Kick-off memo: brushless motor with propeller for model aircraft

Our kit customers need one motor for electric trainers of about 1.5 kg. They fly it with a 10 to 13 inch propeller of their own. We also supply a small two-blade propeller for throttle and direction checks on the bench. Plan for 5,000 sets a year and a direct cost of 20 euros a set.

**Performance**
- 1000 rpm/V on 11.1 to 14.8 V, from a 60 A controller that reads no sensors.
- 440 W input at 14.8 V in the propeller's wash. Torque 0.28 N m running, 0.38 N m for seconds.
- Carry 20 N of pull, and a 12 inch propeller in a turn of 6 rad/s.
- Rotor balanced to G6.3 at its top unloaded speed, 14,800 rpm.
- The bench propeller turns inside a 150 mm guard and pulls less than 5 N standing, so that one hand can hold the model.

**Fits**
- Firewall: four M3 screws in a cross, opposite pairs 19 and 25 mm apart, entering the motor by 3 to 4 mm. The firewall has a 10 mm centre hole.
- Nacelle: 45 mm bore, with a side slot for the leads.
- Flight propellers: 6 mm bore, hubs 4 to 8 mm thick, held by an M6 thread.
- Our test stand drives the bench propeller from the rear through a 4 mm collet, which needs 14 mm of plain shaft.
- Controller sockets take 3.5 mm male bullet plugs, about 75 mm to the side of the axis.

**Limits**
- 150 g complete, and 100 mm long overall.
- Dry-weather flying from grass and dirt strips.
- After a nose-over, the owner must be able to replace a bent propeller mounting without opening the motor.

Processes and suppliers are open.

**Design reasoning**

**What the brief means as loads**

At 1000 rpm/V a motor gives 60/(2π × 1000) = 9.55 mN m per ampere. So 30 A gives just over 0.28 N m and 40 A just over 0.38 N m, and 30 A at 14.8 V is the 440 W.

The 20 N pull is mild. The turn is not. I take a 12 inch propeller as 1.2 × 10⁻⁴ kg m² at 9,000 rpm (942 rad/s). Two blades then rock the shaft with up to 2 × 1.2 × 10⁻⁴ × 942 × 6 = 1.36 N m, and this moment sizes the neck and the bearings.

**A can that turns outside the coils**

Torque grows with the square of the air gap's radius. With the rotor outside, a 35 mm body has its gap at about 14.15 mm and needs 14 mm of core. An inner rotor in the largest body that the nacelle takes, about 41 mm, has its gap near 10.5 mm and needs some 25 mm of core for the same torque. That stator ring, 60% iron, weighs about 110 g before copper and magnets, so it breaks the 150 g limit. A gearbox would save iron but adds cost and parts that dirt can reach. The outer can drives the propeller directly.

The 35 mm body also leaves 5 mm all round in the nacelle, which the lead exit needs.

**Twelve teeth, fourteen magnets, eight turns**

The core is 28 mm across. Outside it come 0.3 mm of air, magnets of about 2 mm and a 1.2 mm steel can. I estimate 47 µWb in a tooth. Through 2 × 14 mm of steel that is 1.68 T, about as far as the steel should go, so the magnets stay 4 mm wide. Grade N35SH stands the heat of a hard-run motor.

Each phase has four teeth of eight turns, joined in delta. I estimate 970 rpm/V cold and about 1000 warm. Seven turns would give 970 × 8/7 = 1,110. A star joint needs fewer turns and steps past the target: five give about 900 and four about 1,120.

The wire is a single enamelled copper wire of 0.8 mm, about 1.3 m a phase. It has near 30 mΩ between leads, so 30 A costs at least 30² × 0.03 = 27 W cold. The controller senses the rotor from the idle lead, so there is no sensor or board.

**Two paths through the rotor**

Torque goes from the magnets into the can and the cap, then straight into the propeller mounting. In flight the shaft carries none of it.

Forward pull goes through cap, shaft, E-clip and brass washer to the rear bearing. A turned brass ring, bonded on behind the clip, backs it up. Rearward push goes from the cap's hub through a shim to the front one. The shim is chosen for 0.1 mm of end play.

The bearings are bought: a 684 of 4 × 9 × 4 mm at the rear and a stainless MR95 of 5 × 9 × 3 mm at the front, with centres 22.5 mm apart. The turn loads each with 1.36/0.0225 = 60 N, against dynamic ratings of roughly 600 and 350 N.

The shaft is 4.99 mm thick from the cap to just ahead of the rear bearing, and 3.99 mm behind. The turn puts 1,360/12.2 = 111 MPa on it where it enters the cap. A nose-over sets the thickness, because the adapter's neck must bend first, and that yields at 10.6 N m. Stainless 420, hardened to about 1,350 MPa and ground, holds 1,350 × 12.2 mm³ = 16.5 N m; at 3.99 mm all along it would give way at 8.4. The shaft slides in the bearings and is pressed 0.02 mm tight into the cap.

Its rear end serves only our test stand. A full-size propeller there would put 1.36 N m on the 3.2 mm clip groove, over 420 MPa before any notch effect. So after its run on the stand each motor gets a nylon sleeve, bonded over that end and tapered from 8 to 5 mm. No collet can grip it, and it passes the firewall's 10 mm hole.

**A propeller mounting that comes off**

A longer front shaft with a collet would be cheap, but then the shaft's end is the propeller mounting, and replacing it means opening the motor. I use a separate 7075 adapter, centred on an 8 mm pilot and held by three M2.5 screws. Its 6 mm neck takes the turn at 1,360/21.2 = 64 MPa, about 130 in the fillets.

A 9 mm hexagon on the adapter is the propeller's seat and also takes a spanner. The M6 stud is 16.5 mm long. With an 8 mm hub, 6.1 mm of full thread is left for the nut.

The spinner is the nut. At 1 N m it clamps with about 1/(0.2 × 0.006) = 830 N. Taking 800 N, the hexagon's face alone holds 800 × 0.2 × 4 mm = 0.64 N m, 1.7 times the peak. The propeller's drag tightens the thread.

Under the spinner lie a disc spring of 12.5 × 6.2 × 0.7 mm, its outer edge towards the spinner, and a 1 mm washer that spreads the load on the hub. Without the spring, some 0.02 mm of creep in a nylon hub would take the whole clamp. The spring lies flat at about 790 N and has 0.3 mm of travel, so 0.05 mm of creep costs near 130 N. The 660 N left still hold 660 × 0.2 × 4 mm = 0.53 N m on the hexagon, 1.4 times the peak.

**A bench propeller that pulls little**

Guard and pull limit both ask for a small disc: 136 mm across with 76 mm of pitch. I estimate 3.5 N standing. At 14,800 rpm each blade pulls on its root with about 220 N, which with bending gives an estimated 35 MPa. Glass-filled nylon carries that.

**Air in at the front, leads out at the side**

Six windows in the cap let air in between the coils. It leaves by slots in the base's skirt. Three holes in the floor help only where the firewall is open behind them.

The skirt slots are 1.9 mm high, too low for a 1.8 mm lead with rubber round it. One is opened to 10.2 × 4.2 mm for a grommet with three holes. A bead of epoxy behind it takes any pull on the leads. They end in bought bullet plugs under heat-shrink.

**Processes at 5,000 sets and 20 euros**

Base, cap, adapter and spinner are turned from aluminium bar, and milled or drilled where they are not round. Bearing seats, pilots and threads need cutting in any case, so casting dies would add tooling and save little. The can is turned from steel tube, which wastes less than bar.

The core needs a progressive die, and cost sets its sheet. At 0.35 mm a core takes 40 sheets; at 0.2 mm it would take 70. The price is more iron loss at 14,800/60 × 7 = 1,727 Hz. The die also interlocks the sheets, so nobody stacks them by hand.

The propeller is moulded, then its bore is reamed true. The rear sleeve is moulded beside it in the same tool. The grommet is pressed in rubber. Magnets, bearings, screws, clip, washers and disc spring are bought.

**Putting it together and taking it apart**

1. Coat the core with epoxy powder, wind three phases and solder on the leads.
2. Press both bearings into the base. Fit the grommet, feed the leads through, bond the core on the tube and anchor the leads.
3. Press the shaft into the cap and tighten its set screw. Press and bond on the can, bond in the magnets and balance with putty in two planes.
4. Fit the shim and lower the rotor into the bearings. Add washer and clip, check the end play and bond on the rear ring.
5. Screw on the adapter, then fit propeller, washer, disc spring, spinner and plugs.
6. Run the motor on the test stand, then bond on the rear sleeve.

The owner changes the adapter with a hex key. For new bearings, warm off the rear sleeve and the ring and slide out the clip; a new sleeve is bonded on afterwards.

**Check against the brief**

- **Speed constant:** to be tested; estimated 970 rpm/V cold, 1000 warm.
- **Supply and controller:** to be tested with the 60 A controller at both voltages.
- **440 W, 0.28 and 0.38 N m:** to be tested. Coil heat decides, and the motor relies on the wash. Iron and friction loss must be worked out too: at 40 A the sum leaves only 0.2 A for it.
- **10 to 13 inch propellers:** not shown. At one speed 13 inches take 1.3⁵ = 3.7 times the torque of 10, so the current of each size must be worked out at both voltages, and a largest size set for each pack.
- **20 N pull:** met. It puts under 10 MPa on the clip's groove, and the rear bearing takes it together with the turn's 60 N, far below its rating.
- **Turn of 6 rad/s:** to be tested for fatigue. The adapter's fillets see about 130 MPa, and the shaft 111 MPa at the edge of a press fit.
- **Balance G6.3:** to be tested on every rotor.
- **Guard:** met, 136 mm against 150. **Pull under 5 N:** to be tested, estimated 3.5 N.
- **Firewall:** met, with M3 threads 19 and 25 mm apart and an 8 mm sleeve in the 10 mm hole. A screw that enters 4 mm still clears the leads.
- **Nacelle:** met. The grommet reaches 19.9 mm from the axis, against 22.5.
- **Hubs of 4 to 8 mm:** met. At 8 mm the nut has 6.1 mm of thread; at 4 mm the stud enters 10.8 mm of the 12.5 mm tapped. **Rear collet:** met, 16.2 mm of full-diameter shaft against 14, until the sleeve goes on.
- **Plugs:** met, 76 mm out.
- **Mass:** met, about 130 g against 150. **Length:** met, 90.8 mm against 100, or 94.9 with an 8 mm hub.
- **Grass and dirt:** to be tested. The motor is open and only the bearings' shields keep dirt out.
- **Replaceable mounting:** not met for every nose-over. The adapter comes off with three screws, and under a blow on a blade its neck yields first: at 500 MPa × 21.2 mm³ = 10.6 N m, against the shaft's 16.5. The blow that bends the neck puts 10.6/0.0225 = 470 N on the front bearing, about three times its static rating, which can dent its races, and it must still be tested whether it runs smoothly afterwards. A blow hard enough to bend the shaft as well still means opening the motor. So does a hard sideways blow on the spinner's rim, which lies 29 mm ahead of the front bearing but only 14 mm ahead of the neck's root: the shaft yields at 16.5/0.029 = 570 N, the neck only at 10.6/0.014 = 760 N. For the neck to go first there, the shaft must hold 10.6 × 29/14 = 22 N m. Before release it must therefore grow to 6 mm, in a larger front bearing, with tube and stator bore to suit.
- **Cost:** not costed. Bar stock, 0.35 mm sheet and bought magnets and bearings serve it, but pieces, tooling and labour must be priced against the 20 euros before release.

Two more weak spots remain, and I accept only the first. The bench propeller cannot fly the trainer; its pull is gone by about 24 m/s. Its nylon hub creeps under the clamp. The disc spring follows it, but how far the hub creeps in a hot car must be tested, because a slack spinner can unscrew when a direction check runs backwards, and throw the propeller.

design.py (build123d, millimetres) builds the pieces and their assembly, and ends with product, the parts list, where each made piece names the folder of its shop programs. Its other words: bodies: what moves as one, the first standing still; joins: how the copies of a body hold; joints: a tree, each at 0 in the pose drawn; flexible: thin and springy; cables: drawn only; order: each copy with the way it comes from, and how far; show: about six seconds of the product at work; stands: false if it is held, hung or bolted down; mounted: what a wall, door or bench holds; part_of: the larger machine; in_place: wound, tied or threaded where it sits; carries: the load of its use; yearly: how many are made in a year; spec: the ratings, loads, sizes and flows of such a product; drives: what moves each axis; tools: tool points with their payload.

FILE: design.py
"""Brushless outrunner, 2814 size, 1000 rpm/V, with bolt-on adapter, two-blade propeller and spinner."""
import math

from build123d import *


# Every piece is built about Z, the motor's axis. Stations (_Z) count from the mounting face towards the spinner.
# Angles count from +X (the far side) towards +Y (up).
BODY_D, SHAFT_D = 35, 4
FRONT_SHAFT_D = 5  # from the cap to just ahead of the rear bearing, so that a blow on a blade bends the adapter's neck first
LEAD_IN, EDGE = 0.3, 0.2

# Bearings: 684ZZ at the rear, MR95ZZ at the front
BEARING_D, BEARING_W, FRONT_BEARING_W = 9, 4, 3
# Bore, width, inner ring's outside, shields' bore, ball, ball circle
REAR_BEARING = (SHAFT_D, BEARING_W, 5.6, 6, 1.6, 6.4)
FRONT_BEARING = (FRONT_SHAFT_D, FRONT_BEARING_W, 6.2, 6.5, 1.2, 7)
REAR_BEARING_Z, FRONT_BEARING_Z = 1, 24
BEARING_SEAT_D = BEARING_D - 0.01  # N7; a tighter seat would pinch the balls
JOURNAL_D = SHAFT_D - 0.01  # the shaft is ground to this, +0/-0.004, and slides by hand in bores of 3.992 to 4
FRONT_JOURNAL_D = FRONT_SHAFT_D - 0.01  # likewise, in bores of 4.992 to 5

# Stator
STATOR_D, STATOR_BORE = 28, 11
STACK_Z, STACK_L = 12, 14
SHEET = 0.35
LAMINATIONS = round(STACK_L / SHEET)
TEETH, TOOTH_W = 12, 2  # with eight turns and N35SH magnets: 970 rpm/V cold
TOOTH_ROOT, SHOE_AT, SHOE_W = 7.3, 13, 5.4
SLOT_CORNER = 0.3
KEY_W, KEY_H, KEY_ANGLE = 1.5, 0.4, 90
INTERLOCKS, INTERLOCK_CIRCLE = 4, 13.4  # half-sheared pegs, which the die presses into the pits of the next sheet
PIT_D, PEG_H = 0.8, 0.2
PEG_D = PIT_D + 0.02
EPOXY, BARE_D, BARE_TIP = 0.15, 12.2, 0.15

# Winding: each phase is one unbroken wire over four teeth, 8 turns a tooth in two layers
WIRE_D = 0.8
WIRE_PITCH = 0.84
INNER_TURNS, OUTER_TURNS = 6, 2
HEAD_LIFT = 0.4
PHASE_TEETH = [(0, 1), (-1, -1), (-6, -1), (-7, 1)]  # tooth and hand, in winding order; three phases give A a b B C c a A B b c C
PHASES, NEXT_PHASE_TOOTH = 3, -8
LINK_Z, CROSSOVER_Z, JOINT_Z = 8.1, 7.2, 5.8  # levels behind the coil heads: to the next tooth, across to the far pair, the delta's corners
LINK_BEND = WIRE_D
CROSSOVER_CORNERS = [(11.6, -45), (11.2, -80), (10.7, -115), (10, -150)]  # radius, angle
LINK_CORNER = (10.4, -198)  # takes the far pair's link round the crossover's end
JOINT_L = 1.2

# Base
BASE_L, BASE_CHAMFER = 9.3, 1.4
BASE_BORE, FLOOR = 32, 3.3
SLOTS, SLOT_L, SLOT_W = 4, 17.4, 1.9
SLOT_Z = FLOOR + SLOT_W / 2
EXIT_H = 4.2  # the middle of the far slot is opened for the grommet, since 1.9 leaves no room for rubber round a lead
TUBE_D, TUBE_BORE = 12, 7.6
TUBE_END = FRONT_BEARING_Z + FRONT_BEARING_W
STATOR_SEAT_D = STATOR_BORE - 0.08  # bond line, wider than a punched bore strays
KEYWAY_W, KEYWAY_DEPTH = KEY_W + 0.2, KEY_H + 0.1
MOUNT_THREAD, MOUNT_SPANS, MOUNT_ANGLE = 3, (19, 25), 45  # standard 19 x 25 mm M3 motor mount; screws enter 3 to 4 mm
VENT_D, VENT_CIRCLE, VENT_ANGLES = 7, 23, (90, 180, 270)  # the floor is closed under the leads
CLIP_WAY_W, CLIP_WAY_DEPTH, CLIP_WAY_ANGLE = 7.6, 0.8, 270  # the clip slides in from the lower vent

# Can and magnets
CAN_Z, CAN_END = 9.9, 29.2
CAN_BORE = 32.6
SEAM_L, SEAM_DEPTH = 0.4, 0.2
MAGNETS, MAGNET_W = 14, 4  # width and grade set the speed constant, and keep teeth and can out of saturation
AIR_GAP, MAGNET_BOND = 0.3, 0.03
# The bell is balanced to G6.3 (0.1 g mm a plane) with putty inside both rims. The balancer gives each dab's size and angle; usual ones are drawn
PUTTY_W, PUTTY_L, PUTTY_T, PUTTY_ANGLE = 4, 1.5, 1, 90
REAR_PUTTY_Z, FRONT_PUTTY_Z = 10.3, 27.5

# Cap
RIM_END, CAP_UNDER, CAP_FACE, CAP_CHAMFER = 30.2, 30.7, 34.1, 0.9
CAP_BORE = 31
WINDOWS, WINDOW_CIRCLE = 3, 32
LARGE_WINDOW_R, LARGE_WINDOW_ANGLE = 8.2, 30
SMALL_WINDOW_R, SMALL_WINDOW_ANGLE = 5.2, 90
SPIGOT_D = CAN_BORE + 0.05  # press fit in the can
COMB_H, COMB_GAP = 1, MAGNET_W + 0.1  # teeth that space the magnets
SPIGOT_Z = STACK_Z + STACK_L - COMB_H
SHIM_D, SHIM_T, END_PLAY, WASHER_D = 6, 0.2, 0.1, 5.5  # the end play is set by the choice of shim
HUB_Z = TUBE_END + SHIM_T + END_PLAY
HUB_D, HUB_NOSE_L = 8, 0.8
HUB_BORE = FRONT_JOURNAL_D - 0.02  # press fit; the 7075 hub stays elastic
PILOT_BORE, PILOT_H = 8, 1.5
PILOT_D = PILOT_BORE - 0.03
SET_SCREW_D, SET_SCREW_L, SET_SCREW_ANGLE = 2, 5, 270
SET_SCREW_Z = (CAP_UNDER + CAP_FACE) / 2

# Shaft and what retains it
SHAFT_Z, SHAFT_END = -18, CAP_FACE + PILOT_H
SHAFT_STEP_Z = REAR_BEARING_Z + BEARING_W + 1  # clear of the rear bearing, which the step must not touch
FLAT_DEPTH, FLAT_L = 0.4, 4
CLIP_GROOVE_D, CLIP_D, CLIP_T, CLIP_MOUTH = 3.2, 7, 0.6, 2.7  # DIN 6799 size 3.2
CLIP_GROOVE_W = CLIP_T + 0.1
THRUST_WASHER_T = REAR_BEARING_Z - CLIP_T
RING_L, RING_BORE = 1.5, SHAFT_D + 0.03  # backs up the clip; it slides on, is bonded, and comes off warm to change the bearings
RING_D = 4.65
REAR_SLEEVE_D, REAR_SLEEVE_END_D = 8, 5  # tapered, so that no collet can put a propeller on the rear shaft; passes the firewall's 10 mm hole

# Adapter: flange, neck, hexagon and stud are one piece
FLANGE_D, FLANGE_END = 21, 40
SCALLOP_R, SCALLOP_CIRCLE = 6, 27.5
NECK_D, NECK_FILLET = 6, 0.4  # unthreaded: a 12 inch propeller in a turn of 6 rad/s bends it with 64 MPa, 130 in the fillets
HEX_Z, HEX_L, HEX_AF, HEX_ANGLE = 44.2, 3.5, 9, 6  # the propeller's fixed seat; a spanner holds it while the spinner is tightened
SEAT_Z = HEX_Z + HEX_L
STUD_D, STUD_PITCH = 6, 1  # M6, for propellers with a 6 mm bore and hubs of 3.5 to 9 mm
STUD_FILLET, THREAD_Z, STUD_END, STUD_CHAMFER = 0.3, 50, 64.2, 0.7  # the plain length before the thread centres the hub
RECESS_DEPTH = PILOT_H + 0.3
SCREW_D, SCREW_L, SCREW_CIRCLE = 2.5, 6, 14.5  # the heads pass the hexagon's flats
SCREW_HOLE_D, COUNTERBORE_D = 2.7, 4.8
SCREW_SEAT_Z = CAP_UNDER + SCREW_L

# Propeller, built about the middle of its hub
PROP_HUB_L = 3.3
LAND_D, LAND_H = 10.5, 0.3  # raised lands on which hexagon and spinner clamp
PROP_HUB_D, PROP_BORE = 13, STUD_D + 0.03  # reamed
PROP_Z = SEAT_Z + LAND_H + PROP_HUB_L / 2
EDGE_LAND, SHORT_BEVEL, LONG_BEVEL = 1 / 3, 0.2, 0.45  # heights along the axis, as shares of the edge's depth
NOSE_L, NOSE_RUN, TAIL_L, TAIL_RUN = 0.12, 0.3, 0.05, 0.18  # the short and the long bevel of each edge, as shares of the chord
PROP_PITCH, CAMBER = 76, 0.035  # 3 inch pitch, the same from the shank to the tip; it sets the chord
BLADE_X = 0.5  # middle of the chords; the blade's 220 N of pull at top speed then stresses the shank to 35 MPa
# Root and shank: radius; x of the leading and trailing edge; their heights over the hub's middle; depth of the edges
BLADE_ROOT = [
    (-3, -5.5, 3.0, 0.2, -0.1, 2.3, 0),
    (5, -6.6, 3.8, 0.4, -0.2, 2.4, 0),
    (12, -4.2, 3.0, 1.3, -0.7, 3, 0.3),
    (20, -3.2, 3.2, 2.2, -0.9, 3, 1),
]
# The same without the edges' x, which follow from the pitch
BLADE_EDGES = [
    (28, 2.5, -1.2, 3, 0.9),
    (36, 2.5, -1.6, 3, 0.4),
    (44, 2.4, -2.0, 3, 0.1),
    (52, 2.1, -2.4, 3, 0),
    (58, 1.7, -2.5, 3, 0),
    (62, 1.2, -2.5, 3, 0),
    (65, 0.4, -2.4, 2.8, 0),
    (67, -0.4, -2.0, 2.4, 0),
    (68, -0.9, -1.5, 1.5, 0),
]
BLADE = BLADE_ROOT + [(radius, *(BLADE_X + side * math.pi * radius * (lead_z - trail_z) / PROP_PITCH for side in (-1, 1)), lead_z, trail_z, *rest)
                      for radius, lead_z, trail_z, *rest in BLADE_EDGES]

AXIS_HEIGHT = BLADE[-1][0]

# Spinner: at 1 N m it clamps the hub on the hexagon with 800 N. Seat and thread then hold 0.95 N m, 2.5 times the peak torque, and drag tightens it
# A disc spring keeps the clamp while the hub creeps. It is drawn flat, as 800 N leaves it; its outer edge faces the spinner
SPRING_D, SPRING_BORE, SPRING_T = 12.5, 6.2, 0.7
SPRING_SEAT_D, SPRING_SEAT_T = 12, 1  # the washer that spreads the spring's load on the hub
SPRING_SEAT_Z = PROP_Z + PROP_HUB_L / 2 + LAND_H
SPRING_Z = SPRING_SEAT_Z + SPRING_SEAT_T
SPINNER_Z = SPRING_Z + SPRING_T
SPINNER_D = 15
BEAD_D, BEAD_R, BEAD_AT, BEAD_END = 16.6, 0.9, 0.8, 1.3
SPINNER_SEAT_D, BEAD_END_D = (BEAD_D - 2 * BEAD_R + 2 * math.sqrt(BEAD_R ** 2 - (z - BEAD_AT) ** 2) for z in (0, BEAD_END))
CONE_END, OGIVE_AT = 2.4, 2.9
OGIVE_R, TIP_R = 23, 1
TOMMY_D, TOMMY_AT, TOMMY_ANGLE = 3, 14.5, 106
SPINNER_TAP_L, SPINNER_DRILL_L = 12.5, TOMMY_AT  # the tap's hole opens into the cross hole

# Leads and plugs, which leave on the far side
LEAD_D, LEAD_SPACING = 1.8, 3
GROMMET_X, GROMMET_W = 13.5, 2 * LEAD_SPACING + EXIT_H  # 1.2 mm of rubber all round each lead
GROMMET_RIM, GROMMET_NOSE, GROMMET_LIP = 0.8, 1.5, 0.5  # the rim bears on the skirt from outside, the lip catches behind it
ANCHOR_L, ANCHOR_H = 4, 3.2
PLUG_D, PLUG_L, PLUG_CUP_D, PLUG_CUP_L = 3.5, 7, 4.4, 6  # 3.5 mm bullet connector
PLUG_X, PLUG_Z, PLUG_SPACING = 70, 11, 6
SLEEVE_WALL, SLEEVE_NECK = 0.3, 5

# Each lead: its place in the grommet, its colour, and the points that draw it round the tube, clear of the mounting screws
LEADS = [(0, "black", []), (1, "yellow", [(1.5, 12, 7), (5.5, 2.5, 3), (3.5, 6, 10), (9, 3, 5)]), (-1, "red", [(2.5, -9, 6), (6, -3.5, 5.5)])]


def polar(radius, angle):
    return radius * math.cos(math.radians(angle)), radius * math.sin(math.radians(angle))


def round_the_axis(count, first=0):
    return [first + 360 * k / count for k in range(count)]


def facing(angle, radius, z):
    """A plane that faces outward at that angle; its x runs round the motor and its y along the axis."""
    return Plane(origin=(*polar(radius, angle), z), x_dir=(*polar(1, angle + 90), 0), z_dir=(*polar(1, angle), 0))


def half_section(points):
    """A closed outline of (radius, z) points, to be revolved."""
    with BuildSketch(Plane.XZ) as section:
        with BuildLine():
            Polyline(*points, close=True)
        make_face()
    return section.sketch


MOUNT_HOLES = [polar(MOUNT_SPANS[k % 2] / 2, a) for k, a in enumerate(round_the_axis(4, MOUNT_ANGLE))]
VENT_HOLES = [polar(VENT_CIRCLE / 2, a) for a in VENT_ANGLES]
SCREW_HOLES = [polar(SCREW_CIRCLE / 2, a) for a in round_the_axis(WINDOWS, SMALL_WINDOW_ANGLE)]
INTERLOCK_PLACES = [polar(INTERLOCK_CIRCLE / 2, a) for a in round_the_axis(INTERLOCKS, 360 / TEETH)]


def exit_outline(wider=0):
    """The leads' exit, on the plane of the grommet's inner end."""
    with BuildSketch(facing(0, GROMMET_X, SLOT_Z)) as outline:
        SlotOverall(GROMMET_W + 2 * wider, EXIT_H + 2 * wider)
    return outline.sketch


def make_base():
    body, seat, stator = BODY_D / 2, BEARING_SEAT_D / 2, STATOR_SEAT_D / 2
    rear_shoulder = REAR_BEARING_Z + BEARING_W
    with BuildPart() as base:
        revolve(half_section([
            (seat + LEAD_IN, 0), (body - BASE_CHAMFER, 0), (body, BASE_CHAMFER), (body, BASE_L),
            (BASE_BORE / 2, BASE_L), (BASE_BORE / 2, FLOOR), (TUBE_D / 2, FLOOR), (TUBE_D / 2, STACK_Z),
            (stator, STACK_Z), (stator, TUBE_END - LEAD_IN), (stator - LEAD_IN, TUBE_END),
            (seat + LEAD_IN, TUBE_END), (seat, TUBE_END - LEAD_IN), (seat, FRONT_BEARING_Z),
            (TUBE_BORE / 2, FRONT_BEARING_Z), (TUBE_BORE / 2, rear_shoulder), (seat, rear_shoulder), (seat, LEAD_IN),
        ]), Axis.Z)
        # Air slots through the skirt
        for angle in round_the_axis(SLOTS):
            with BuildSketch(facing(angle, body, SLOT_Z)):
                SlotOverall(SLOT_L, SLOT_W)
            extrude(amount=-body / 3, mode=Mode.SUBTRACT)
        # Exit for the leads
        extrude(exit_outline(), amount=body - GROMMET_X, mode=Mode.SUBTRACT)
        # Vents and mounting threads in the floor
        with BuildSketch():
            with Locations(*VENT_HOLES):
                Circle(VENT_D / 2)
            with Locations(*MOUNT_HOLES):
                Circle(MOUNT_THREAD / 2)
        extrude(amount=FLOOR, mode=Mode.SUBTRACT)
        # Way for the clip
        with BuildSketch():
            with Locations(polar(VENT_CIRCLE / 4, CLIP_WAY_ANGLE)):
                SlotCenterToCenter(VENT_CIRCLE / 2, CLIP_WAY_W, rotation=CLIP_WAY_ANGLE)
        extrude(amount=CLIP_WAY_DEPTH, mode=Mode.SUBTRACT)
        # Keyway that clocks the stator
        with BuildSketch(facing(KEY_ANGLE, STATOR_BORE / 2 - KEYWAY_DEPTH, (STACK_Z + TUBE_END) / 2)):
            SlotCenterToCenter(TUBE_END - STACK_Z, KEYWAY_W, rotation=90)
        extrude(amount=TUBE_D / 2, mode=Mode.SUBTRACT)
    return base.part


def winding_slot():
    """Corners of the slot between two teeth, lying along +X."""
    flank = [Vector(TOOTH_ROOT, -TOOTH_W / 2), Vector(SHOE_AT, -TOOTH_W / 2), Vector(SHOE_AT, -SHOE_W / 2)]
    side = [(p.X, p.Y) for p in (q.rotate(Axis.Z, 180 / TEETH) for q in flank)]
    side.append((STATOR_D / 2 + 0.6, side[-1][1]))
    return [(x, -y) for x, y in side] + side[::-1]


def lamination_outline():
    with BuildSketch() as slot:
        Polygon(*winding_slot(), align=None)
        fillet(slot.vertices(), SLOT_CORNER)
    with BuildSketch() as outline:
        Circle(STATOR_D / 2)
        with PolarLocations(0, TEETH, start_angle=180 / TEETH):
            add(slot.sketch, mode=Mode.SUBTRACT)
    return outline.sketch


def make_lamination():
    with BuildPart() as lamination:
        with BuildSketch():
            add(lamination_outline())
            Circle(STATOR_BORE / 2, mode=Mode.SUBTRACT)
            with Locations(polar(STATOR_BORE / 2, KEY_ANGLE)):
                Rectangle(2 * KEY_H, KEY_W, rotation=KEY_ANGLE)
        extrude(amount=SHEET)
        # Interlocks: a pit below, a peg above
        with Locations(*INTERLOCK_PLACES):
            Cylinder(PIT_D / 2, PEG_H, align=(Align.CENTER, Align.CENTER, Align.MIN), mode=Mode.SUBTRACT)
            with Locations((0, 0, SHEET)):
                Cylinder(PEG_D / 2, PEG_H, align=(Align.CENTER, Align.CENTER, Align.MIN))
    return lamination.part


def make_core_insulation():
    """The epoxy skin in the slots and on both ends of the stack, applied in place; bore and pole faces are masked."""
    with BuildPart() as skin:
        with BuildSketch(Plane.XY.offset(STACK_Z - EPOXY)):
            add(lamination_outline())
            offset(amount=EPOXY)
            Circle(STATOR_D / 2 - BARE_TIP, mode=Mode.INTERSECT)
            Circle(BARE_D / 2, mode=Mode.SUBTRACT)
        extrude(amount=STACK_L + 2 * EPOXY)
        with BuildSketch(Plane.XY.offset(STACK_Z)):
            add(lamination_outline())
        extrude(amount=STACK_L, mode=Mode.SUBTRACT)
        with Locations(*[(x, y, STACK_Z + STACK_L) for x, y in INTERLOCK_PLACES]):
            Cylinder(PEG_D / 2, PEG_H, align=(Align.CENTER, Align.CENTER, Align.MIN), mode=Mode.SUBTRACT)
    return skin.part


def on_tooth(tooth, x, y, z):
    return Vector(x, y, z).rotate(Axis.Z, tooth * 360 / TEETH)


def coil_runs(tooth=0, hand=1):
    """The straight runs of the wire beside one tooth, in winding order: (from, to)."""
    beside, outermost = TOOTH_W / 2 + EPOXY + WIRE_D / 2, SHOE_AT - EPOXY - WIRE_D / 2
    inner = [(outermost - k * WIRE_PITCH / 2, beside) for k in reversed(range(2 * INNER_TURNS))]
    outer = [(outermost - k * WIRE_PITCH / 2, beside + WIRE_PITCH) for k in range(2 * OUTER_TURNS)]
    levels = [STACK_Z]
    for k in range(1, len(inner + outer)):
        lift = HEAD_LIFT * min(max(k - len(inner) + 1, 0), 2) / 2
        levels.append(STACK_Z + STACK_L + EPOXY if k % 2 else STACK_Z - EPOXY - lift)
    levels.append(STACK_Z)
    return [[on_tooth(tooth, x, hand * y * (-1) ** k, z) for z in levels[k:k + 2]] for k, (x, y) in enumerate(inner + outer)]


def at_level(place, z):
    return Vector(place.X, place.Y, z)


def delta_corner(tooth, out=0):
    """Where a phase starts, behind that tooth. The phase before it ends one wire further out."""
    start = at_level(coil_runs(tooth)[0][0], 0)
    return at_level(start + start.normalized() * out, JOINT_Z)


def phase_wire():
    """The centre line of one phase, from its corner of the delta over four teeth to the next corner."""
    coils = [coil_runs(tooth, hand) for tooth, hand in PHASE_TEETH]
    end = delta_corner(NEXT_PHASE_TOOTH, WIRE_D)
    onward = [[runs[0][0], runs[0][1]] for runs in coils[1:]] + [[end, at_level(end, JOINT_Z - JOINT_L / 2)]]
    links = [(LINK_Z, []), (CROSSOVER_Z, CROSSOVER_CORNERS), (LINK_Z, [LINK_CORNER]), (LINK_Z, [])]
    with BuildLine() as wire:
        Line(at_level(delta_corner(0), JOINT_Z - JOINT_L / 2), coils[0][0][1])
        for runs, (z, corners), (foot, head) in zip(coils, links, onward):
            for (start, turn), following in zip(runs, runs[1:]):
                TangentArc(turn, following[0], tangent=turn - start)
                if following is not runs[-1]:
                    Line(*following)
            top, tail = runs[-1]
            FilletPolyline(top, at_level(tail, z), *[(*polar(*corner), z) for corner in corners], at_level(foot, z), head, radius=LINK_BEND)
    return wire.wire()


def make_coil():
    """One phase, wound on the coated stack."""
    wire = phase_wire()
    with BuildPart() as coil:
        with BuildSketch(Plane(origin=wire @ 0, z_dir=wire % 0)):
            Circle(WIRE_D / 2)
        sweep(path=wire)
    return coil.part


def make_can():
    outside, bore = BODY_D / 2, CAN_BORE / 2
    with BuildPart() as can:
        revolve(half_section([
            (bore + LEAD_IN, CAN_Z), (outside, CAN_Z), (outside, CAN_END - SEAM_L), (outside - SEAM_DEPTH, CAN_END),
            (bore + LEAD_IN, CAN_END), (bore, CAN_END - LEAD_IN), (bore, CAN_Z + LEAD_IN),
        ]), Axis.Z)
    return can.part


def make_magnet():
    with BuildPart() as magnet:
        with BuildSketch(Plane.XY.offset(STACK_Z)):
            Circle(CAN_BORE / 2 - MAGNET_BOND)
            Circle(STATOR_D / 2 + AIR_GAP, mode=Mode.SUBTRACT)
            Rectangle(BODY_D, MAGNET_W, align=(Align.MIN, Align.CENTER), mode=Mode.INTERSECT)
        extrude(amount=STACK_L)
    return magnet.part


def make_balancing_putty():
    """A dab against a bore on +X, built from the middle of its outer face's rear edge."""
    with BuildPart() as dab:
        with BuildSketch():
            with Locations((-CAP_BORE / 2, 0)):
                Circle(CAP_BORE / 2)
            Rectangle(2 * PUTTY_T, PUTTY_W, mode=Mode.INTERSECT)
        extrude(amount=PUTTY_L)
    return dab.part


def make_cap():
    body, spigot, bore, pilot = BODY_D / 2, SPIGOT_D / 2, HUB_BORE / 2, PILOT_D / 2
    with BuildPart() as cap:
        revolve(half_section([
            (bore + LEAD_IN, HUB_Z), (SHIM_D / 2, HUB_Z), (SHIM_D / 2, HUB_Z + HUB_NOSE_L), (HUB_D / 2, HUB_Z + HUB_NOSE_L),
            (HUB_D / 2, CAP_UNDER), (CAP_BORE / 2, CAP_UNDER), (CAP_BORE / 2, SPIGOT_Z),
            (spigot - LEAD_IN, SPIGOT_Z), (spigot, SPIGOT_Z + LEAD_IN), (spigot, CAN_END), (body, CAN_END),
            (body, CAP_FACE - CAP_CHAMFER), (body - CAP_CHAMFER, CAP_FACE), (pilot, CAP_FACE),
            (pilot, SHAFT_END - LEAD_IN), (pilot - LEAD_IN, SHAFT_END), (bore, SHAFT_END), (bore, HUB_Z + LEAD_IN),
        ]), Axis.Z)
        # Three large and three small windows leave six spokes
        with BuildSketch(Plane.XY.offset(RIM_END)):
            with PolarLocations(WINDOW_CIRCLE / 2, WINDOWS, start_angle=LARGE_WINDOW_ANGLE):
                Circle(LARGE_WINDOW_R)
            with PolarLocations(WINDOW_CIRCLE / 2, WINDOWS, start_angle=SMALL_WINDOW_ANGLE):
                Circle(SMALL_WINDOW_R)
        extrude(amount=CAP_FACE - RIM_END, mode=Mode.SUBTRACT)
        # Comb for the magnets
        with BuildSketch(Plane.XY.offset(SPIGOT_Z)):
            with PolarLocations(CAP_BORE / 2, MAGNETS):
                Rectangle(BODY_D - CAP_BORE, COMB_GAP)
        extrude(amount=COMB_H, mode=Mode.SUBTRACT)
        # Threads for the adapter's screws and the set screw
        with BuildSketch(Plane.XY.offset(CAP_UNDER)):
            with Locations(*SCREW_HOLES):
                Circle(SCREW_D / 2)
        extrude(amount=CAP_FACE - CAP_UNDER, mode=Mode.SUBTRACT)
        with BuildSketch(facing(SET_SCREW_ANGLE, 0, SET_SCREW_Z)):
            Circle(SET_SCREW_D / 2)
        extrude(amount=WINDOW_CIRCLE / 2, mode=Mode.SUBTRACT)
    return cap.part


def make_shaft():
    r, front, groove = JOURNAL_D / 2, FRONT_JOURNAL_D / 2, CLIP_GROOVE_D / 2
    with BuildPart() as shaft:
        revolve(half_section([
            (0, SHAFT_Z), (r - LEAD_IN, SHAFT_Z), (r, SHAFT_Z + LEAD_IN),
            (r, 0), (groove, 0), (groove, CLIP_GROOVE_W), (r, CLIP_GROOVE_W),
            (r, SHAFT_STEP_Z), (front - LEAD_IN, SHAFT_STEP_Z), (front, SHAFT_STEP_Z + LEAD_IN),
            (front, SHAFT_END - LEAD_IN), (front - LEAD_IN, SHAFT_END), (0, SHAFT_END),
        ]), Axis.Z)
        # Flat for the set screw
        with BuildSketch(facing(SET_SCREW_ANGLE, FRONT_SHAFT_D / 2, SET_SCREW_Z)):
            Rectangle(FRONT_SHAFT_D, FLAT_L)
        extrude(amount=-FLAT_DEPTH, mode=Mode.SUBTRACT)
    return shaft.part


def make_rear_ring():
    with BuildPart() as ring:
        with BuildSketch():
            Circle(RING_D / 2)
            Circle(RING_BORE / 2, mode=Mode.SUBTRACT)
        extrude(amount=RING_L)
    return ring.part


def make_rear_sleeve():
    """Covers the rear shaft once the motor has run on the test stand."""
    bore = RING_BORE / 2
    with BuildPart() as cover:
        revolve(half_section([
            (bore, SHAFT_Z), (REAR_SLEEVE_END_D / 2, SHAFT_Z), (REAR_SLEEVE_D / 2, -RING_L), (bore, -RING_L),
        ]), Axis.Z)
    return cover.part


def make_adapter():
    neck, stud, recess = NECK_D / 2, STUD_D / 2, PILOT_BORE / 2
    with BuildPart() as adapter:
        revolve(half_section([
            (0, CAP_FACE + RECESS_DEPTH), (recess, CAP_FACE + RECESS_DEPTH), (recess, CAP_FACE + LEAD_IN), (recess + LEAD_IN, CAP_FACE),
            (FLANGE_D / 2, CAP_FACE), (FLANGE_D / 2, FLANGE_END), (neck, FLANGE_END), (neck, HEX_Z), (stud, SEAT_Z),
            (stud, STUD_END - STUD_CHAMFER), (stud - STUD_CHAMFER, STUD_END), (0, STUD_END),
        ]), Axis.Z)
        # Hexagon
        with BuildSketch(Plane.XY.offset(HEX_Z)):
            RegularPolygon(HEX_AF / 2, 6, major_radius=False, rotation=HEX_ANGLE)
        extrude(amount=HEX_L)
        for z, radius in ((FLANGE_END, NECK_FILLET), (HEX_Z, NECK_FILLET), (SEAT_Z, STUD_FILLET)):
            fillet(adapter.edges().filter_by(GeomType.CIRCLE).filter_by_position(Axis.Z, z - 0.01, z + 0.01).sort_by(SortBy.RADIUS)[0], radius)
        # Scallops lead the air into the cap's large windows
        with Locations(*[(*polar(SCALLOP_CIRCLE / 2, a), CAP_FACE) for a in round_the_axis(WINDOWS, LARGE_WINDOW_ANGLE)]):
            Sphere(SCALLOP_R, mode=Mode.SUBTRACT)
        with Locations(*[(x, y, FLANGE_END) for x, y in SCREW_HOLES]):
            CounterBoreHole(SCREW_HOLE_D / 2, COUNTERBORE_D / 2, FLANGE_END - SCREW_SEAT_Z, FLANGE_END - CAP_FACE)
    return adapter.part


def blade_section(lead, trail, lead_z, trail_z, depth, added):
    """The back and the face of a cambered section, each as five points (x, z) from the leading to the trailing edge's land."""
    chord, land, short, long = trail - lead, depth * EDGE_LAND / 2, depth * SHORT_BEVEL, depth * LONG_BEVEL
    sides = []
    for way, nose, nose_h, tail, tail_h in ((1, NOSE_L, short, TAIL_RUN, long), (-1, NOSE_RUN, long, TAIL_L, short)):
        first, last = (lead + nose * chord, lead_z + way * (land + nose_h)), (trail - tail * chord, trail_z + way * (land + tail_h))
        crown = ((first[0] + last[0]) / 2, (first[1] + last[1]) / 2 + CAMBER * chord + way * added / 2)
        sides.append([(lead, lead_z + way * land), first, crown, last, (trail, trail_z + way * land)])
    return sides


def moulded_propeller():
    """Hub and blades without the bore."""
    with BuildPart() as blade:
        for radius, *sizes in BLADE:
            back, face = blade_section(*sizes)
            with BuildSketch(Plane.XZ.offset(-radius)):
                with BuildLine():
                    Polyline(face[1], face[0], back[0], back[1])
                    ThreePointArc(*back[1:4])
                    Polyline(back[3], back[4], face[4], face[3])
                    ThreePointArc(*face[3:0:-1])
                make_face()
        loft()
        Cylinder(PROP_HUB_D / 2 - 1, 2 * PROP_HUB_L, mode=Mode.SUBTRACT)
    with BuildPart() as propeller:
        Cylinder(PROP_HUB_D / 2, PROP_HUB_L)
        Cylinder(LAND_D / 2, PROP_HUB_L + 2 * LAND_H)
        with PolarLocations(0, 2):
            add(blade.part)
    return propeller.part


def make_propeller():
    with BuildPart() as propeller:
        add(moulded_propeller())
        with Locations(Plane(origin=(0, 0, -PROP_HUB_L / 2 - LAND_H), z_dir=(0, 0, -1))):
            CounterSinkHole(PROP_BORE / 2, PROP_BORE / 2 + LEAD_IN, counter_sink_angle=90)
    return propeller.part


def spinner_nose():
    """Where the ogive meets the tip's radius, as (radius, z), and the spinner's length."""
    back = OGIVE_R - SPINNER_D / 2
    rise = math.sqrt((OGIVE_R - TIP_R) ** 2 - back ** 2)
    share = OGIVE_R / (OGIVE_R - TIP_R)
    return (back * share - back, OGIVE_AT + rise * share), OGIVE_AT + rise + TIP_R


def make_spinner():
    blend, length = spinner_nose()
    core = (STUD_D - STUD_PITCH) / 2
    with BuildPart() as spinner:
        with BuildSketch(Plane.XZ):
            with BuildLine():
                Polyline((0, length), (0, SPINNER_DRILL_L), (core, SPINNER_DRILL_L), (core, SPINNER_TAP_L), (STUD_D / 2, SPINNER_TAP_L),
                         (STUD_D / 2, LEAD_IN), (STUD_D / 2 + LEAD_IN, 0), (SPINNER_SEAT_D / 2, 0))
                ThreePointArc((SPINNER_SEAT_D / 2, 0), (BEAD_D / 2, BEAD_AT), (BEAD_END_D / 2, BEAD_END))
                Polyline((BEAD_END_D / 2, BEAD_END), (SPINNER_D / 2, CONE_END), (SPINNER_D / 2, OGIVE_AT))
                ogive = TangentArc((SPINNER_D / 2, OGIVE_AT), blend, tangent=(0, 1))
                TangentArc(blend, (0, length), tangent=ogive % 1)
            make_face()
        revolve(axis=Axis.Z)
        # Cross hole for a tommy bar
        with BuildSketch(facing(TOMMY_ANGLE, 0, TOMMY_AT)):
            Circle(TOMMY_D / 2)
        extrude(amount=SPINNER_D / 2, both=True, mode=Mode.SUBTRACT)
    return spinner.part


def lead_ways():
    """Each lead's way inside the base, from its corner of the delta to the grommet."""
    ways = []
    for tooth, (side, _, guides) in zip(range(0, TEETH, TEETH // PHASES), LEADS):
        mouth = Vector(GROMMET_X, side * LEAD_SPACING, SLOT_Z)
        ways.append(Edge.make_bezier(delta_corner(tooth, WIRE_D), *guides, mouth - Vector(1.4 * LEAD_D, 0, 0), mouth))
    return ways


def make_lead_anchor():
    """A bead of epoxy on the floor behind the grommet. It holds the leads where they curve, so that no pull reaches the coils."""
    with BuildPart() as anchor:
        with BuildSketch(Plane.XY.offset(FLOOR)):
            with Locations((GROMMET_X - ANCHOR_L / 2, 0)):
                Rectangle(ANCHOR_L, GROMMET_W)
        extrude(amount=ANCHOR_H)
        for way in lead_ways():
            with BuildSketch(Plane(origin=way @ 0, z_dir=way % 0)):
                Circle(LEAD_D / 2)
            sweep(path=way, mode=Mode.SUBTRACT)
    return anchor.part


def lead_holes():
    with BuildPart() as holes:
        with BuildSketch(facing(0, GROMMET_X - 1, SLOT_Z)):
            with GridLocations(LEAD_SPACING, 0, PHASES, 1):
                Circle(LEAD_D / 2)
        extrude(amount=BODY_D / 4)
    return holes.part


def solid_grommet():
    length = BODY_D / 2 + GROMMET_NOSE - GROMMET_X
    with BuildPart() as grommet:
        # Rim outside the skirt
        extrude(exit_outline(GROMMET_RIM), amount=length)
        Cylinder(BODY_D / 2, 2 * BASE_L, mode=Mode.SUBTRACT)
        # Body through the exit
        extrude(exit_outline(), amount=length)
        # Lip behind the skirt
        with BuildSketch(Plane.XY.offset(SLOT_Z + EXIT_H / 2)):
            with Locations((GROMMET_X, 0)):
                Rectangle(length, 2 * LEAD_SPACING, align=(Align.MIN, Align.CENTER))
            Circle(BASE_BORE / 2, mode=Mode.INTERSECT)
        extrude(amount=GROMMET_LIP)
    return grommet.part


def make_grommet():
    """Lines the exit, with a closed hole for each lead, and carries the leads clear of the skirt's edge."""
    with BuildPart() as grommet:
        add(solid_grommet())
        add(lead_holes(), mode=Mode.SUBTRACT)
    return grommet.part


def plain_ring(outside, bore, length):
    with BuildPart() as ring:
        with BuildSketch():
            Circle(outside / 2)
            Circle(bore / 2, mode=Mode.SUBTRACT)
        extrude(amount=length)
    return ring.part


def make_bearing_inner(bore, width, inner_d, shield_d, ball_d, ball_circle):
    with BuildPart() as ring:
        add(plain_ring(inner_d, bore, width))
        with Locations((0, 0, width / 2)):
            Torus(ball_circle / 2, ball_d / 2 + 0.02, mode=Mode.SUBTRACT)
    return ring.part


def make_bearing_outer(bore, width, inner_d, shield_d, ball_d, ball_circle):
    # Outer ring, shields and the row of balls that runs in the inner ring's groove are one solid
    with BuildPart() as ring:
        add(plain_ring(BEARING_D, shield_d, width))
        with Locations((0, 0, width / 2)):
            Torus(ball_circle / 2, ball_d / 2)
    return ring.part


def make_shim():
    return plain_ring(SHIM_D, FRONT_SHAFT_D + 0.05, SHIM_T)


def make_thrust_washer():
    return plain_ring(WASHER_D, SHAFT_D + 0.05, THRUST_WASHER_T)


def make_spring_seat():
    return plain_ring(SPRING_SEAT_D, STUD_D + 0.1, SPRING_SEAT_T)


def make_disc_spring():
    return plain_ring(SPRING_D, SPRING_BORE, SPRING_T)


def make_clip():
    """E-clip, open towards +X."""
    with BuildPart() as clip:
        with BuildSketch():
            Circle(CLIP_D / 2)
            Circle(CLIP_GROOVE_D / 2, mode=Mode.SUBTRACT)
            Rectangle(CLIP_D, CLIP_MOUTH, align=(Align.MIN, Align.CENTER), mode=Mode.SUBTRACT)
        extrude(amount=CLIP_T)
    return clip.part


def make_adapter_screw():
    head_d, head_h, key = 4.5, 2.5, 2  # ISO 4762 M2.5
    with BuildPart() as screw:
        Cylinder(head_d / 2, head_h, align=(Align.CENTER, Align.CENTER, Align.MIN))
        Cylinder(SCREW_D / 2, SCREW_L, align=(Align.CENTER, Align.CENTER, Align.MAX))
        chamfer([screw.edges().sort_by(Axis.Z)[0], screw.edges().sort_by(Axis.Z)[-1]], EDGE)
        with BuildSketch(Plane.XY.offset(head_h)):
            RegularPolygon(key / 2, 6, major_radius=False)
        extrude(amount=-head_h / 2, mode=Mode.SUBTRACT)
    return screw.part


def make_set_screw():
    key = 0.9  # ISO 4026 M2
    with BuildPart() as screw:
        Cylinder(SET_SCREW_D / 2, SET_SCREW_L, align=(Align.CENTER, Align.CENTER, Align.MAX))
        chamfer(screw.edges().sort_by(Axis.Z)[0], LEAD_IN)
        with BuildSketch():
            RegularPolygon(key / 2, 6, major_radius=False)
        extrude(amount=-key, mode=Mode.SUBTRACT)
    return screw.part


def make_plug():
    """Male bullet with its solder cup; the lead enters at z = 0."""
    with BuildPart() as plug:
        Cylinder(PLUG_CUP_D / 2, PLUG_CUP_L, align=(Align.CENTER, Align.CENTER, Align.MIN))
        Cylinder(PLUG_D / 2, PLUG_CUP_L + PLUG_L, align=(Align.CENTER, Align.CENTER, Align.MIN))
        fillet(plug.edges().sort_by(Axis.Z)[-1], PLUG_D / 3)
        Cylinder(LEAD_D / 2, PLUG_CUP_L / 2, align=(Align.CENTER, Align.CENTER, Align.MIN), mode=Mode.SUBTRACT)
        with Locations((0, 0, PLUG_CUP_L + PLUG_L)):
            for angle in (0, 90):
                Box(PLUG_D, 0.4, 1.5 * PLUG_L, rotation=(0, 0, angle), mode=Mode.SUBTRACT)
    return plug.part


def make_plug_sleeve():
    """Heat-shrink over the solder cup and the end of the lead."""
    inside = [(PLUG_CUP_D / 2, PLUG_CUP_L), (PLUG_CUP_D / 2, 0), (LEAD_D / 2, -SLEEVE_NECK / 2), (LEAD_D / 2, -SLEEVE_NECK)]
    with BuildPart() as sleeve:
        revolve(half_section(inside + [(r + SLEEVE_WALL, z) for r, z in reversed(inside)]), Axis.Z)
    return sleeve.part


# The motor's Z lies along the product's x, and its Y points up.
MOTOR = Plane(origin=(0, 0, AXIS_HEIGHT), x_dir=(0, 1, 0), z_dir=(1, 0, 0)).location


def station(z=0, angle=0):
    return MOTOR * Location((0, 0, z), (0, 0, angle))


def point(x, y, z):
    """A point of the motor in the product's frame."""
    return [z, x, AXIS_HEIGHT + y]


def copies(name, count):
    return [f"{name}-{k + 1}" for k in range(count)]


if __name__ == "__main__":
    lamination, coil, magnet, screw, plug = make_lamination(), make_coil(), make_magnet(), make_adapter_screw(), make_plug()
    sleeve, putty = make_plug_sleeve(), make_balancing_putty()
    plug_places = [MOTOR * Location((PLUG_X, k * PLUG_SPACING, PLUG_Z), (0, 90, 0)) for k in (-1, 0, 1)]
    set_screw_place = facing(SET_SCREW_ANGLE, FRONT_SHAFT_D / 2 - FLAT_DEPTH + SET_SCREW_L, SET_SCREW_Z).location
    assembly = Compound(children=[
        station() * make_base(),  # Base-1
        *[station(STACK_Z + k * SHEET) * lamination for k in range(LAMINATIONS)],  # Lamination
        station() * make_core_insulation(),  # Core insulation-1
        *[station(0, a) * coil for a in round_the_axis(PHASES)],  # Coil
        station(REAR_BEARING_Z) * make_bearing_outer(*REAR_BEARING),  # Rear bearing outer ring-1
        station(REAR_BEARING_Z) * make_bearing_inner(*REAR_BEARING),  # Rear bearing inner ring-1
        station(FRONT_BEARING_Z) * make_bearing_outer(*FRONT_BEARING),  # Front bearing outer ring-1
        station(FRONT_BEARING_Z) * make_bearing_inner(*FRONT_BEARING),  # Front bearing inner ring-1
        station() * make_shaft(),  # Shaft-1
        station() * make_cap(),  # Cap-1
        MOTOR * set_screw_place * make_set_screw(),  # Set screw-1
        station() * make_can(),  # Can-1
        *[station(0, a) * magnet for a in round_the_axis(MAGNETS)],  # Magnet
        *[station(z, PUTTY_ANGLE) * Pos(bore / 2, 0, 0) * putty for z, bore in ((REAR_PUTTY_Z, CAN_BORE), (FRONT_PUTTY_Z, CAP_BORE))],  # Balancing putty
        station(TUBE_END) * make_shim(),  # Shim-1
        station(CLIP_T) * make_thrust_washer(),  # Thrust washer-1
        station(0, CLIP_WAY_ANGLE + 180) * make_clip(),  # Clip-1
        station(-RING_L) * make_rear_ring(),  # Rear ring-1
        station() * make_rear_sleeve(),  # Rear sleeve-1
        station() * make_adapter(),  # Adapter-1
        *[MOTOR * Location((x, y, SCREW_SEAT_Z)) * screw for x, y in SCREW_HOLES],  # Adapter screw
        station(PROP_Z) * make_propeller(),  # Propeller-1
        station(SPRING_SEAT_Z) * make_spring_seat(),  # Spring seat-1
        station(SPRING_Z) * make_disc_spring(),  # Disc spring-1
        station(SPINNER_Z) * make_spinner(),  # Spinner-1
        station() * make_grommet(),  # Grommet-1
        station() * make_lead_anchor(),  # Lead anchor-1
        *[place * plug for place in plug_places],  # Plug
        *[place * sleeve for place in plug_places],  # Plug sleeve
    ])

# Torque at 30 A in the propeller's wash and at 40 A for seconds; unloaded speed on four cells; pull of a 10 to 13 inch propeller, in N
RATED_TORQUE, PEAK_TORQUE, TOP_RPM, THRUST = 0.28, 0.38, 14800, 20
FORWARD, REARWARD = [1, 0, 0], [-1, 0, 0]
LAMINATION_COPIES, COIL_COPIES, MAGNET_COPIES = copies("Lamination", LAMINATIONS), copies("Coil", PHASES), copies("Magnet", MAGNETS)
PUTTY_COPIES = copies("Balancing putty", 2)


def thread(male, d, pitch, start, end):
    return {"male": male, "d": d, "pitch": pitch, "from": list(start), "to": list(end)}


def cable(d, finish, *curves):
    """A fixed wire along curves of the motor, each given with the number of stretches that it is laid in."""
    spots = [(curve, k / count) for curve, count in curves for k in range(count)] + [(curves[-1][0], 1)]
    ways = [curve % t for curve, t in spots]
    return {"d": d, "finish": finish, "through": [["stator", point(*(curve @ t)), [way.Z, way.X, way.Y]] for (curve, t), way in zip(spots, ways)]}


def lead(inside, side, colour):
    """From a corner of the delta, through the anchor and the grommet, to the cup of its plug."""
    slot = Line(*[(x, side * LEAD_SPACING, SLOT_Z) for x in (GROMMET_X, BODY_D / 2 + GROMMET_NOSE + LEAD_D)])
    plug = Line(*[(x, side * PLUG_SPACING, PLUG_Z) for x in (PLUG_X - SLEEVE_NECK, PLUG_X + PLUG_CUP_L / 2)])
    outside = Spline(slot @ 1, plug @ 0, tangents=[slot % 1, plug % 0])
    return cable(LEAD_D, f"{colour} plastic", (inside, round(inside.length / 2.5)), (slot, 2), (outside, 3), (plug, 1))


product = {
    "name": "Brushless outrunner 2814, 1000 rpm/V, with propeller",
    "yearly": 5000,
    "pieces": {
        "Base": {"folder": "base", "material": "aluminium 6061-T6", "finish": "black anodised"},
        "Lamination": {"folder": "lamination", "material": "electrical steel M270-35A", "finish": "steel"},
        "Coil": {"folder": "coil", "material": "copper", "finish": "copper", "flexible": True},  # one phase of soft class H enamelled wire, wound on the stack; the enamel is left out
        "Can": {"folder": "can", "material": "mild steel S235", "finish": "black paint"},
        "Cap": {"folder": "cap", "material": "aluminium 7075-T6", "finish": "black anodised"},
        "Shaft": {"folder": "shaft", "material": "stainless steel 420", "finish": "stainless steel"},
        "Rear ring": {"folder": "rear_ring", "material": "brass C360", "finish": "brass"},
        "Rear sleeve": {"folder": "rear_sleeve", "material": "PA6-GF30", "finish": "black plastic"},
        "Adapter": {"folder": "adapter", "material": "aluminium 7075-T6", "finish": "black anodised",
                    "threads": [thread(True, STUD_D, STUD_PITCH, (0, 0, STUD_END), (0, 0, THREAD_Z))]},
        "Propeller": {"folder": "propeller", "material": "PA6-GF30", "finish": "black plastic"},
        "Spinner": {"folder": "spinner", "material": "aluminium 6061-T6", "finish": "black anodised",
                    "threads": [thread(False, STUD_D, STUD_PITCH, (0, 0, 0), (0, 0, SPINNER_TAP_L))]},
        "Grommet": {"folder": "grommet", "material": "rubber CR", "finish": "black rubber"},
        # The epoxies are bought as material and take their shape in place
        "Core insulation": {"bought": "epoxy resin, class H insulating grade", "material": "epoxy resin", "finish": "green plastic", "grams": 0.7},
        "Lead anchor": {"bought": "epoxy resin, two-part, non-sag", "material": "epoxy resin", "finish": "black plastic", "grams": 0.15},
        "Balancing putty": {"bought": "epoxy resin, filled balancing compound", "material": "epoxy resin", "finish": "blue plastic", "grams": 0.01},
        "Magnet": {"bought": "neodymium arc magnet N35SH 14 x 4 x 2, nickel plated", "material": "neodymium", "finish": "nickel", "grams": 0.83},  # seven north and seven south inward, in turn; one name for both
        "Rear bearing outer ring": {"bought": "BEARING 684"},
        "Rear bearing inner ring": {"bought": "BEARING 684"},
        "Front bearing outer ring": {"bought": "stainless ball bearing MR95ZZ, 5 x 9 x 3", "material": "stainless steel", "finish": "stainless steel", "grams": 0.7},
        "Front bearing inner ring": {"bought": "stainless ball bearing MR95ZZ, 5 x 9 x 3", "material": "stainless steel", "finish": "stainless steel", "grams": 0.2},
        "Shim": {"bought": "shim washer 5 x 6 x 0.2", "material": "stainless steel", "finish": "stainless steel", "grams": 0.01},
        "Spring seat": {"bought": "shim washer 6 x 12 x 1", "material": "stainless steel", "finish": "stainless steel", "grams": 0.67},
        "Disc spring": {"bought": "disc spring 12.5 x 6.2 x 0.7, stainless", "material": "stainless steel", "finish": "stainless steel", "grams": 0.51},
        "Thrust washer": {"bought": "brass shim washer 4 x 5.5 x 0.4", "material": "brass", "finish": "brass", "grams": 0.04},
        "Clip": {"bought": "DIN6799 3.2"},
        "Set screw": {"bought": "ISO4026 M2x5"},
        "Adapter screw": {"bought": "ISO4762 M2.5x6", "finish": "blackened steel"},
        "Plug": {"bought": "bullet connector 3.5 mm male, gold plated, 60 A", "material": "brass", "finish": "gold", "grams": 0.9},
        "Plug sleeve": {"bought": "heat-shrink tubing 6 mm, 3:1, adhesive lined", "material": "polyolefin", "finish": "black plastic", "grams": 0.1},
    },
    "bodies": {
        "stator": ["Base-1"],
        "rotor": ["Shaft-1", "Cap-1", "Set screw-1", "Can-1", *MAGNET_COPIES, *PUTTY_COPIES, "Rear bearing inner ring-1", "Front bearing inner ring-1", "Shim-1", "Thrust washer-1", "Clip-1",
                  "Rear ring-1", "Rear sleeve-1", "Adapter-1", *copies("Adapter screw", WINDOWS), "Propeller-1", "Spring seat-1", "Disc spring-1", "Spinner-1"],
    },
    "joins": [
        *[[name, "Base-1", "glue"] for name in LAMINATION_COPIES],  # retaining compound on the keyed tube
        *[[a, b, "press"] for a, b in zip(LAMINATION_COPIES, LAMINATION_COPIES[1:])],  # peg in pit
        ["Core insulation-1", LAMINATION_COPIES[0], "glue"],
        ["Core insulation-1", LAMINATION_COPIES[-1], "glue"],
        *[[name, "Core insulation-1", "glue"] for name in COIL_COPIES],  # varnish
        *[[COIL_COPIES[k - 1], name, "solder"] for k, name in enumerate(COIL_COPIES)],  # the delta's three corners, each with its lead; their sleeves are left out
        *[[name, "Base-1", "press"] for name in ("Rear bearing outer ring-1", "Front bearing outer ring-1")],  # with retaining compound, which holds when heat eases the seat
        ["Shaft-1", "Cap-1", "press"],
        ["Can-1", "Cap-1", "press"],  # pressed and bonded
        *[[name, "Can-1", "glue"] for name in MAGNET_COPIES],
        *[[name, rim, "glue"] for name, rim in zip(PUTTY_COPIES, ("Can-1", "Cap-1"))],
        ["Clip-1", "Shaft-1", "snap"],
        ["Rear ring-1", "Shaft-1", "glue"],
        ["Rear sleeve-1", "Shaft-1", "glue"],
        # Medium thread locker, which a key or spanner undoes
        *[[name, "Cap-1", "glue"] for name in ["Set screw-1", *copies("Adapter screw", WINDOWS)]],
        ["Grommet-1", "Base-1", "glue"],
        ["Lead anchor-1", "Base-1", "glue"],
        *[[a, b, "glue"] for a, b in zip(copies("Plug sleeve", 3), copies("Plug", 3))],
    ],
    "joints": [{"name": "rotor", "type": "hinge", "on": "stator", "moves": "rotor", "at": point(0, 0, STACK_Z + STACK_L / 2), "axis": FORWARD}],
    "drives": [{"joint": "rotor", "by": ["Coil-1", "Magnet-1"], "rated": RATED_TORQUE, "peak": PEAK_TORQUE, "speed": TOP_RPM * 6, "brake": False}],  # all coils on all magnets
    "tools": [{"on": "Adapter-1", "at": point(0, 0, PROP_Z), "payload_kg": 2}],
    # Supply: 11.1 to 14.8 V from a three- or four-cell pack, through the aircraft's 60 A sensorless controller, which is left out.
    # Motor: three thin-wall ETFE leads of 16 AWG, 30 A (40 A peak), from the bullet plugs to the corners of the delta. There is no brake, encoder or sensor.
    # Cut-outs for current, heat and low cells are the controller's; throttle low or the pack unplugged stops the motor.
    "cables": [lead(way, side, colour) for way, (side, colour, _) in zip(lead_ways(), LEADS)],
    "order": [
        # The die stacks the core, one sheet a stroke, and gives it out as one interlocked pack with its keys in line
        {"group": "core", "steps": [
            {"put": LAMINATION_COPIES[:1]},
            *[{"put": [name], "from": FORWARD, "travel": 5} for name in LAMINATION_COPIES[1:]],
        ]},
        {"group": "wound stator", "steps": [
            {"put": ["@core"]},
            {"put": ["Core insulation-1"], "in_place": "poured"},  # powder, fused on the hot stack
            *[{"put": [name], "in_place": "wound"} for name in COIL_COPIES],  # through the slot mouths; the ends are then stripped and soldered to the leads
        ]},
        {"group": "bell", "steps": [
            {"put": ["Cap-1"]},
            {"put": ["Shaft-1"], "from": REARWARD, "travel": 15},
            {"put": ["Set screw-1"], "from": [0, 0, -1], "travel": 20},
            {"put": ["Can-1"], "from": REARWARD, "travel": 50},
            {"put": MAGNET_COPIES, "from": REARWARD, "travel": 50},
            {"put": PUTTY_COPIES, "in_place": "poured"},  # on the balancer, in two planes
        ]},
        {"put": ["Base-1"]},
        {"put": ["Rear bearing outer ring-1", "Rear bearing inner ring-1"], "from": REARWARD, "travel": 10},
        {"put": ["Front bearing outer ring-1", "Front bearing inner ring-1"], "from": FORWARD, "travel": 10},
        {"put": ["Grommet-1"], "from": [0, 1, 0], "travel": 10},
        {"put": ["@wound stator"], "from": FORWARD, "travel": 25},  # its leads go first, through the grommet
        {"put": ["Lead anchor-1"], "in_place": "poured"},  # by a needle through a slot
        {"put": ["Shim-1"], "from": FORWARD, "travel": 10},
        {"put": ["@bell"], "from": FORWARD, "travel": 55},
        {"put": ["Thrust washer-1"], "from": REARWARD, "travel": 25},
        {"put": ["Clip-1"], "path": [[0, 0, -6], [-25, 0, 0]]},
        {"put": ["Rear ring-1"], "from": REARWARD, "travel": 25},
        {"put": ["Adapter-1"], "from": FORWARD, "travel": 10},
        {"put": copies("Adapter screw", WINDOWS), "from": FORWARD, "travel": 30},
        {"put": ["Propeller-1"], "from": FORWARD, "travel": 20},  # balanced on a mandrel beforehand, by sanding the heavy blade's back
        {"put": ["Spring seat-1"], "from": FORWARD, "travel": 15},
        {"put": ["Disc spring-1"], "from": FORWARD, "travel": 15},
        {"put": ["Spinner-1"], "from": FORWARD, "travel": 15},
        {"put": copies("Plug", 3), "from": [0, 1, 0], "travel": 15},
        {"put": copies("Plug sleeve", 3), "from": [0, -1, 0], "travel": 15},  # threaded on the leads beforehand, slid up and shrunk
        {"put": ["Rear sleeve-1"], "from": REARWARD, "travel": 25},  # after the run on the test stand, whose collet needs the bare shaft
    ],
    "show": [{"move": {"rotor": 360}, "seconds": 2}, {"move": {"rotor": 2520}, "seconds": 3, "steady": True}, {"move": {"rotor": 2880}, "seconds": 1.5}],
    "stands": False,
    "mounted": ["Base-1"],
    "part_of": "model aircraft",
    "carries": [{"on": ["Spinner-1"], "newtons": THRUST, "way": FORWARD}],
    "spec": {
        "grams": 130,
        "size": [91, None, 135],
        "mates": [["Adapter-1", "M6"], ["Base-1", "M3"]],
        "volts": 14.8,
        "watts": 440,
        "loads": [{"joint": "rotor", "newton_metres": PEAK_TORQUE}],
    },
}
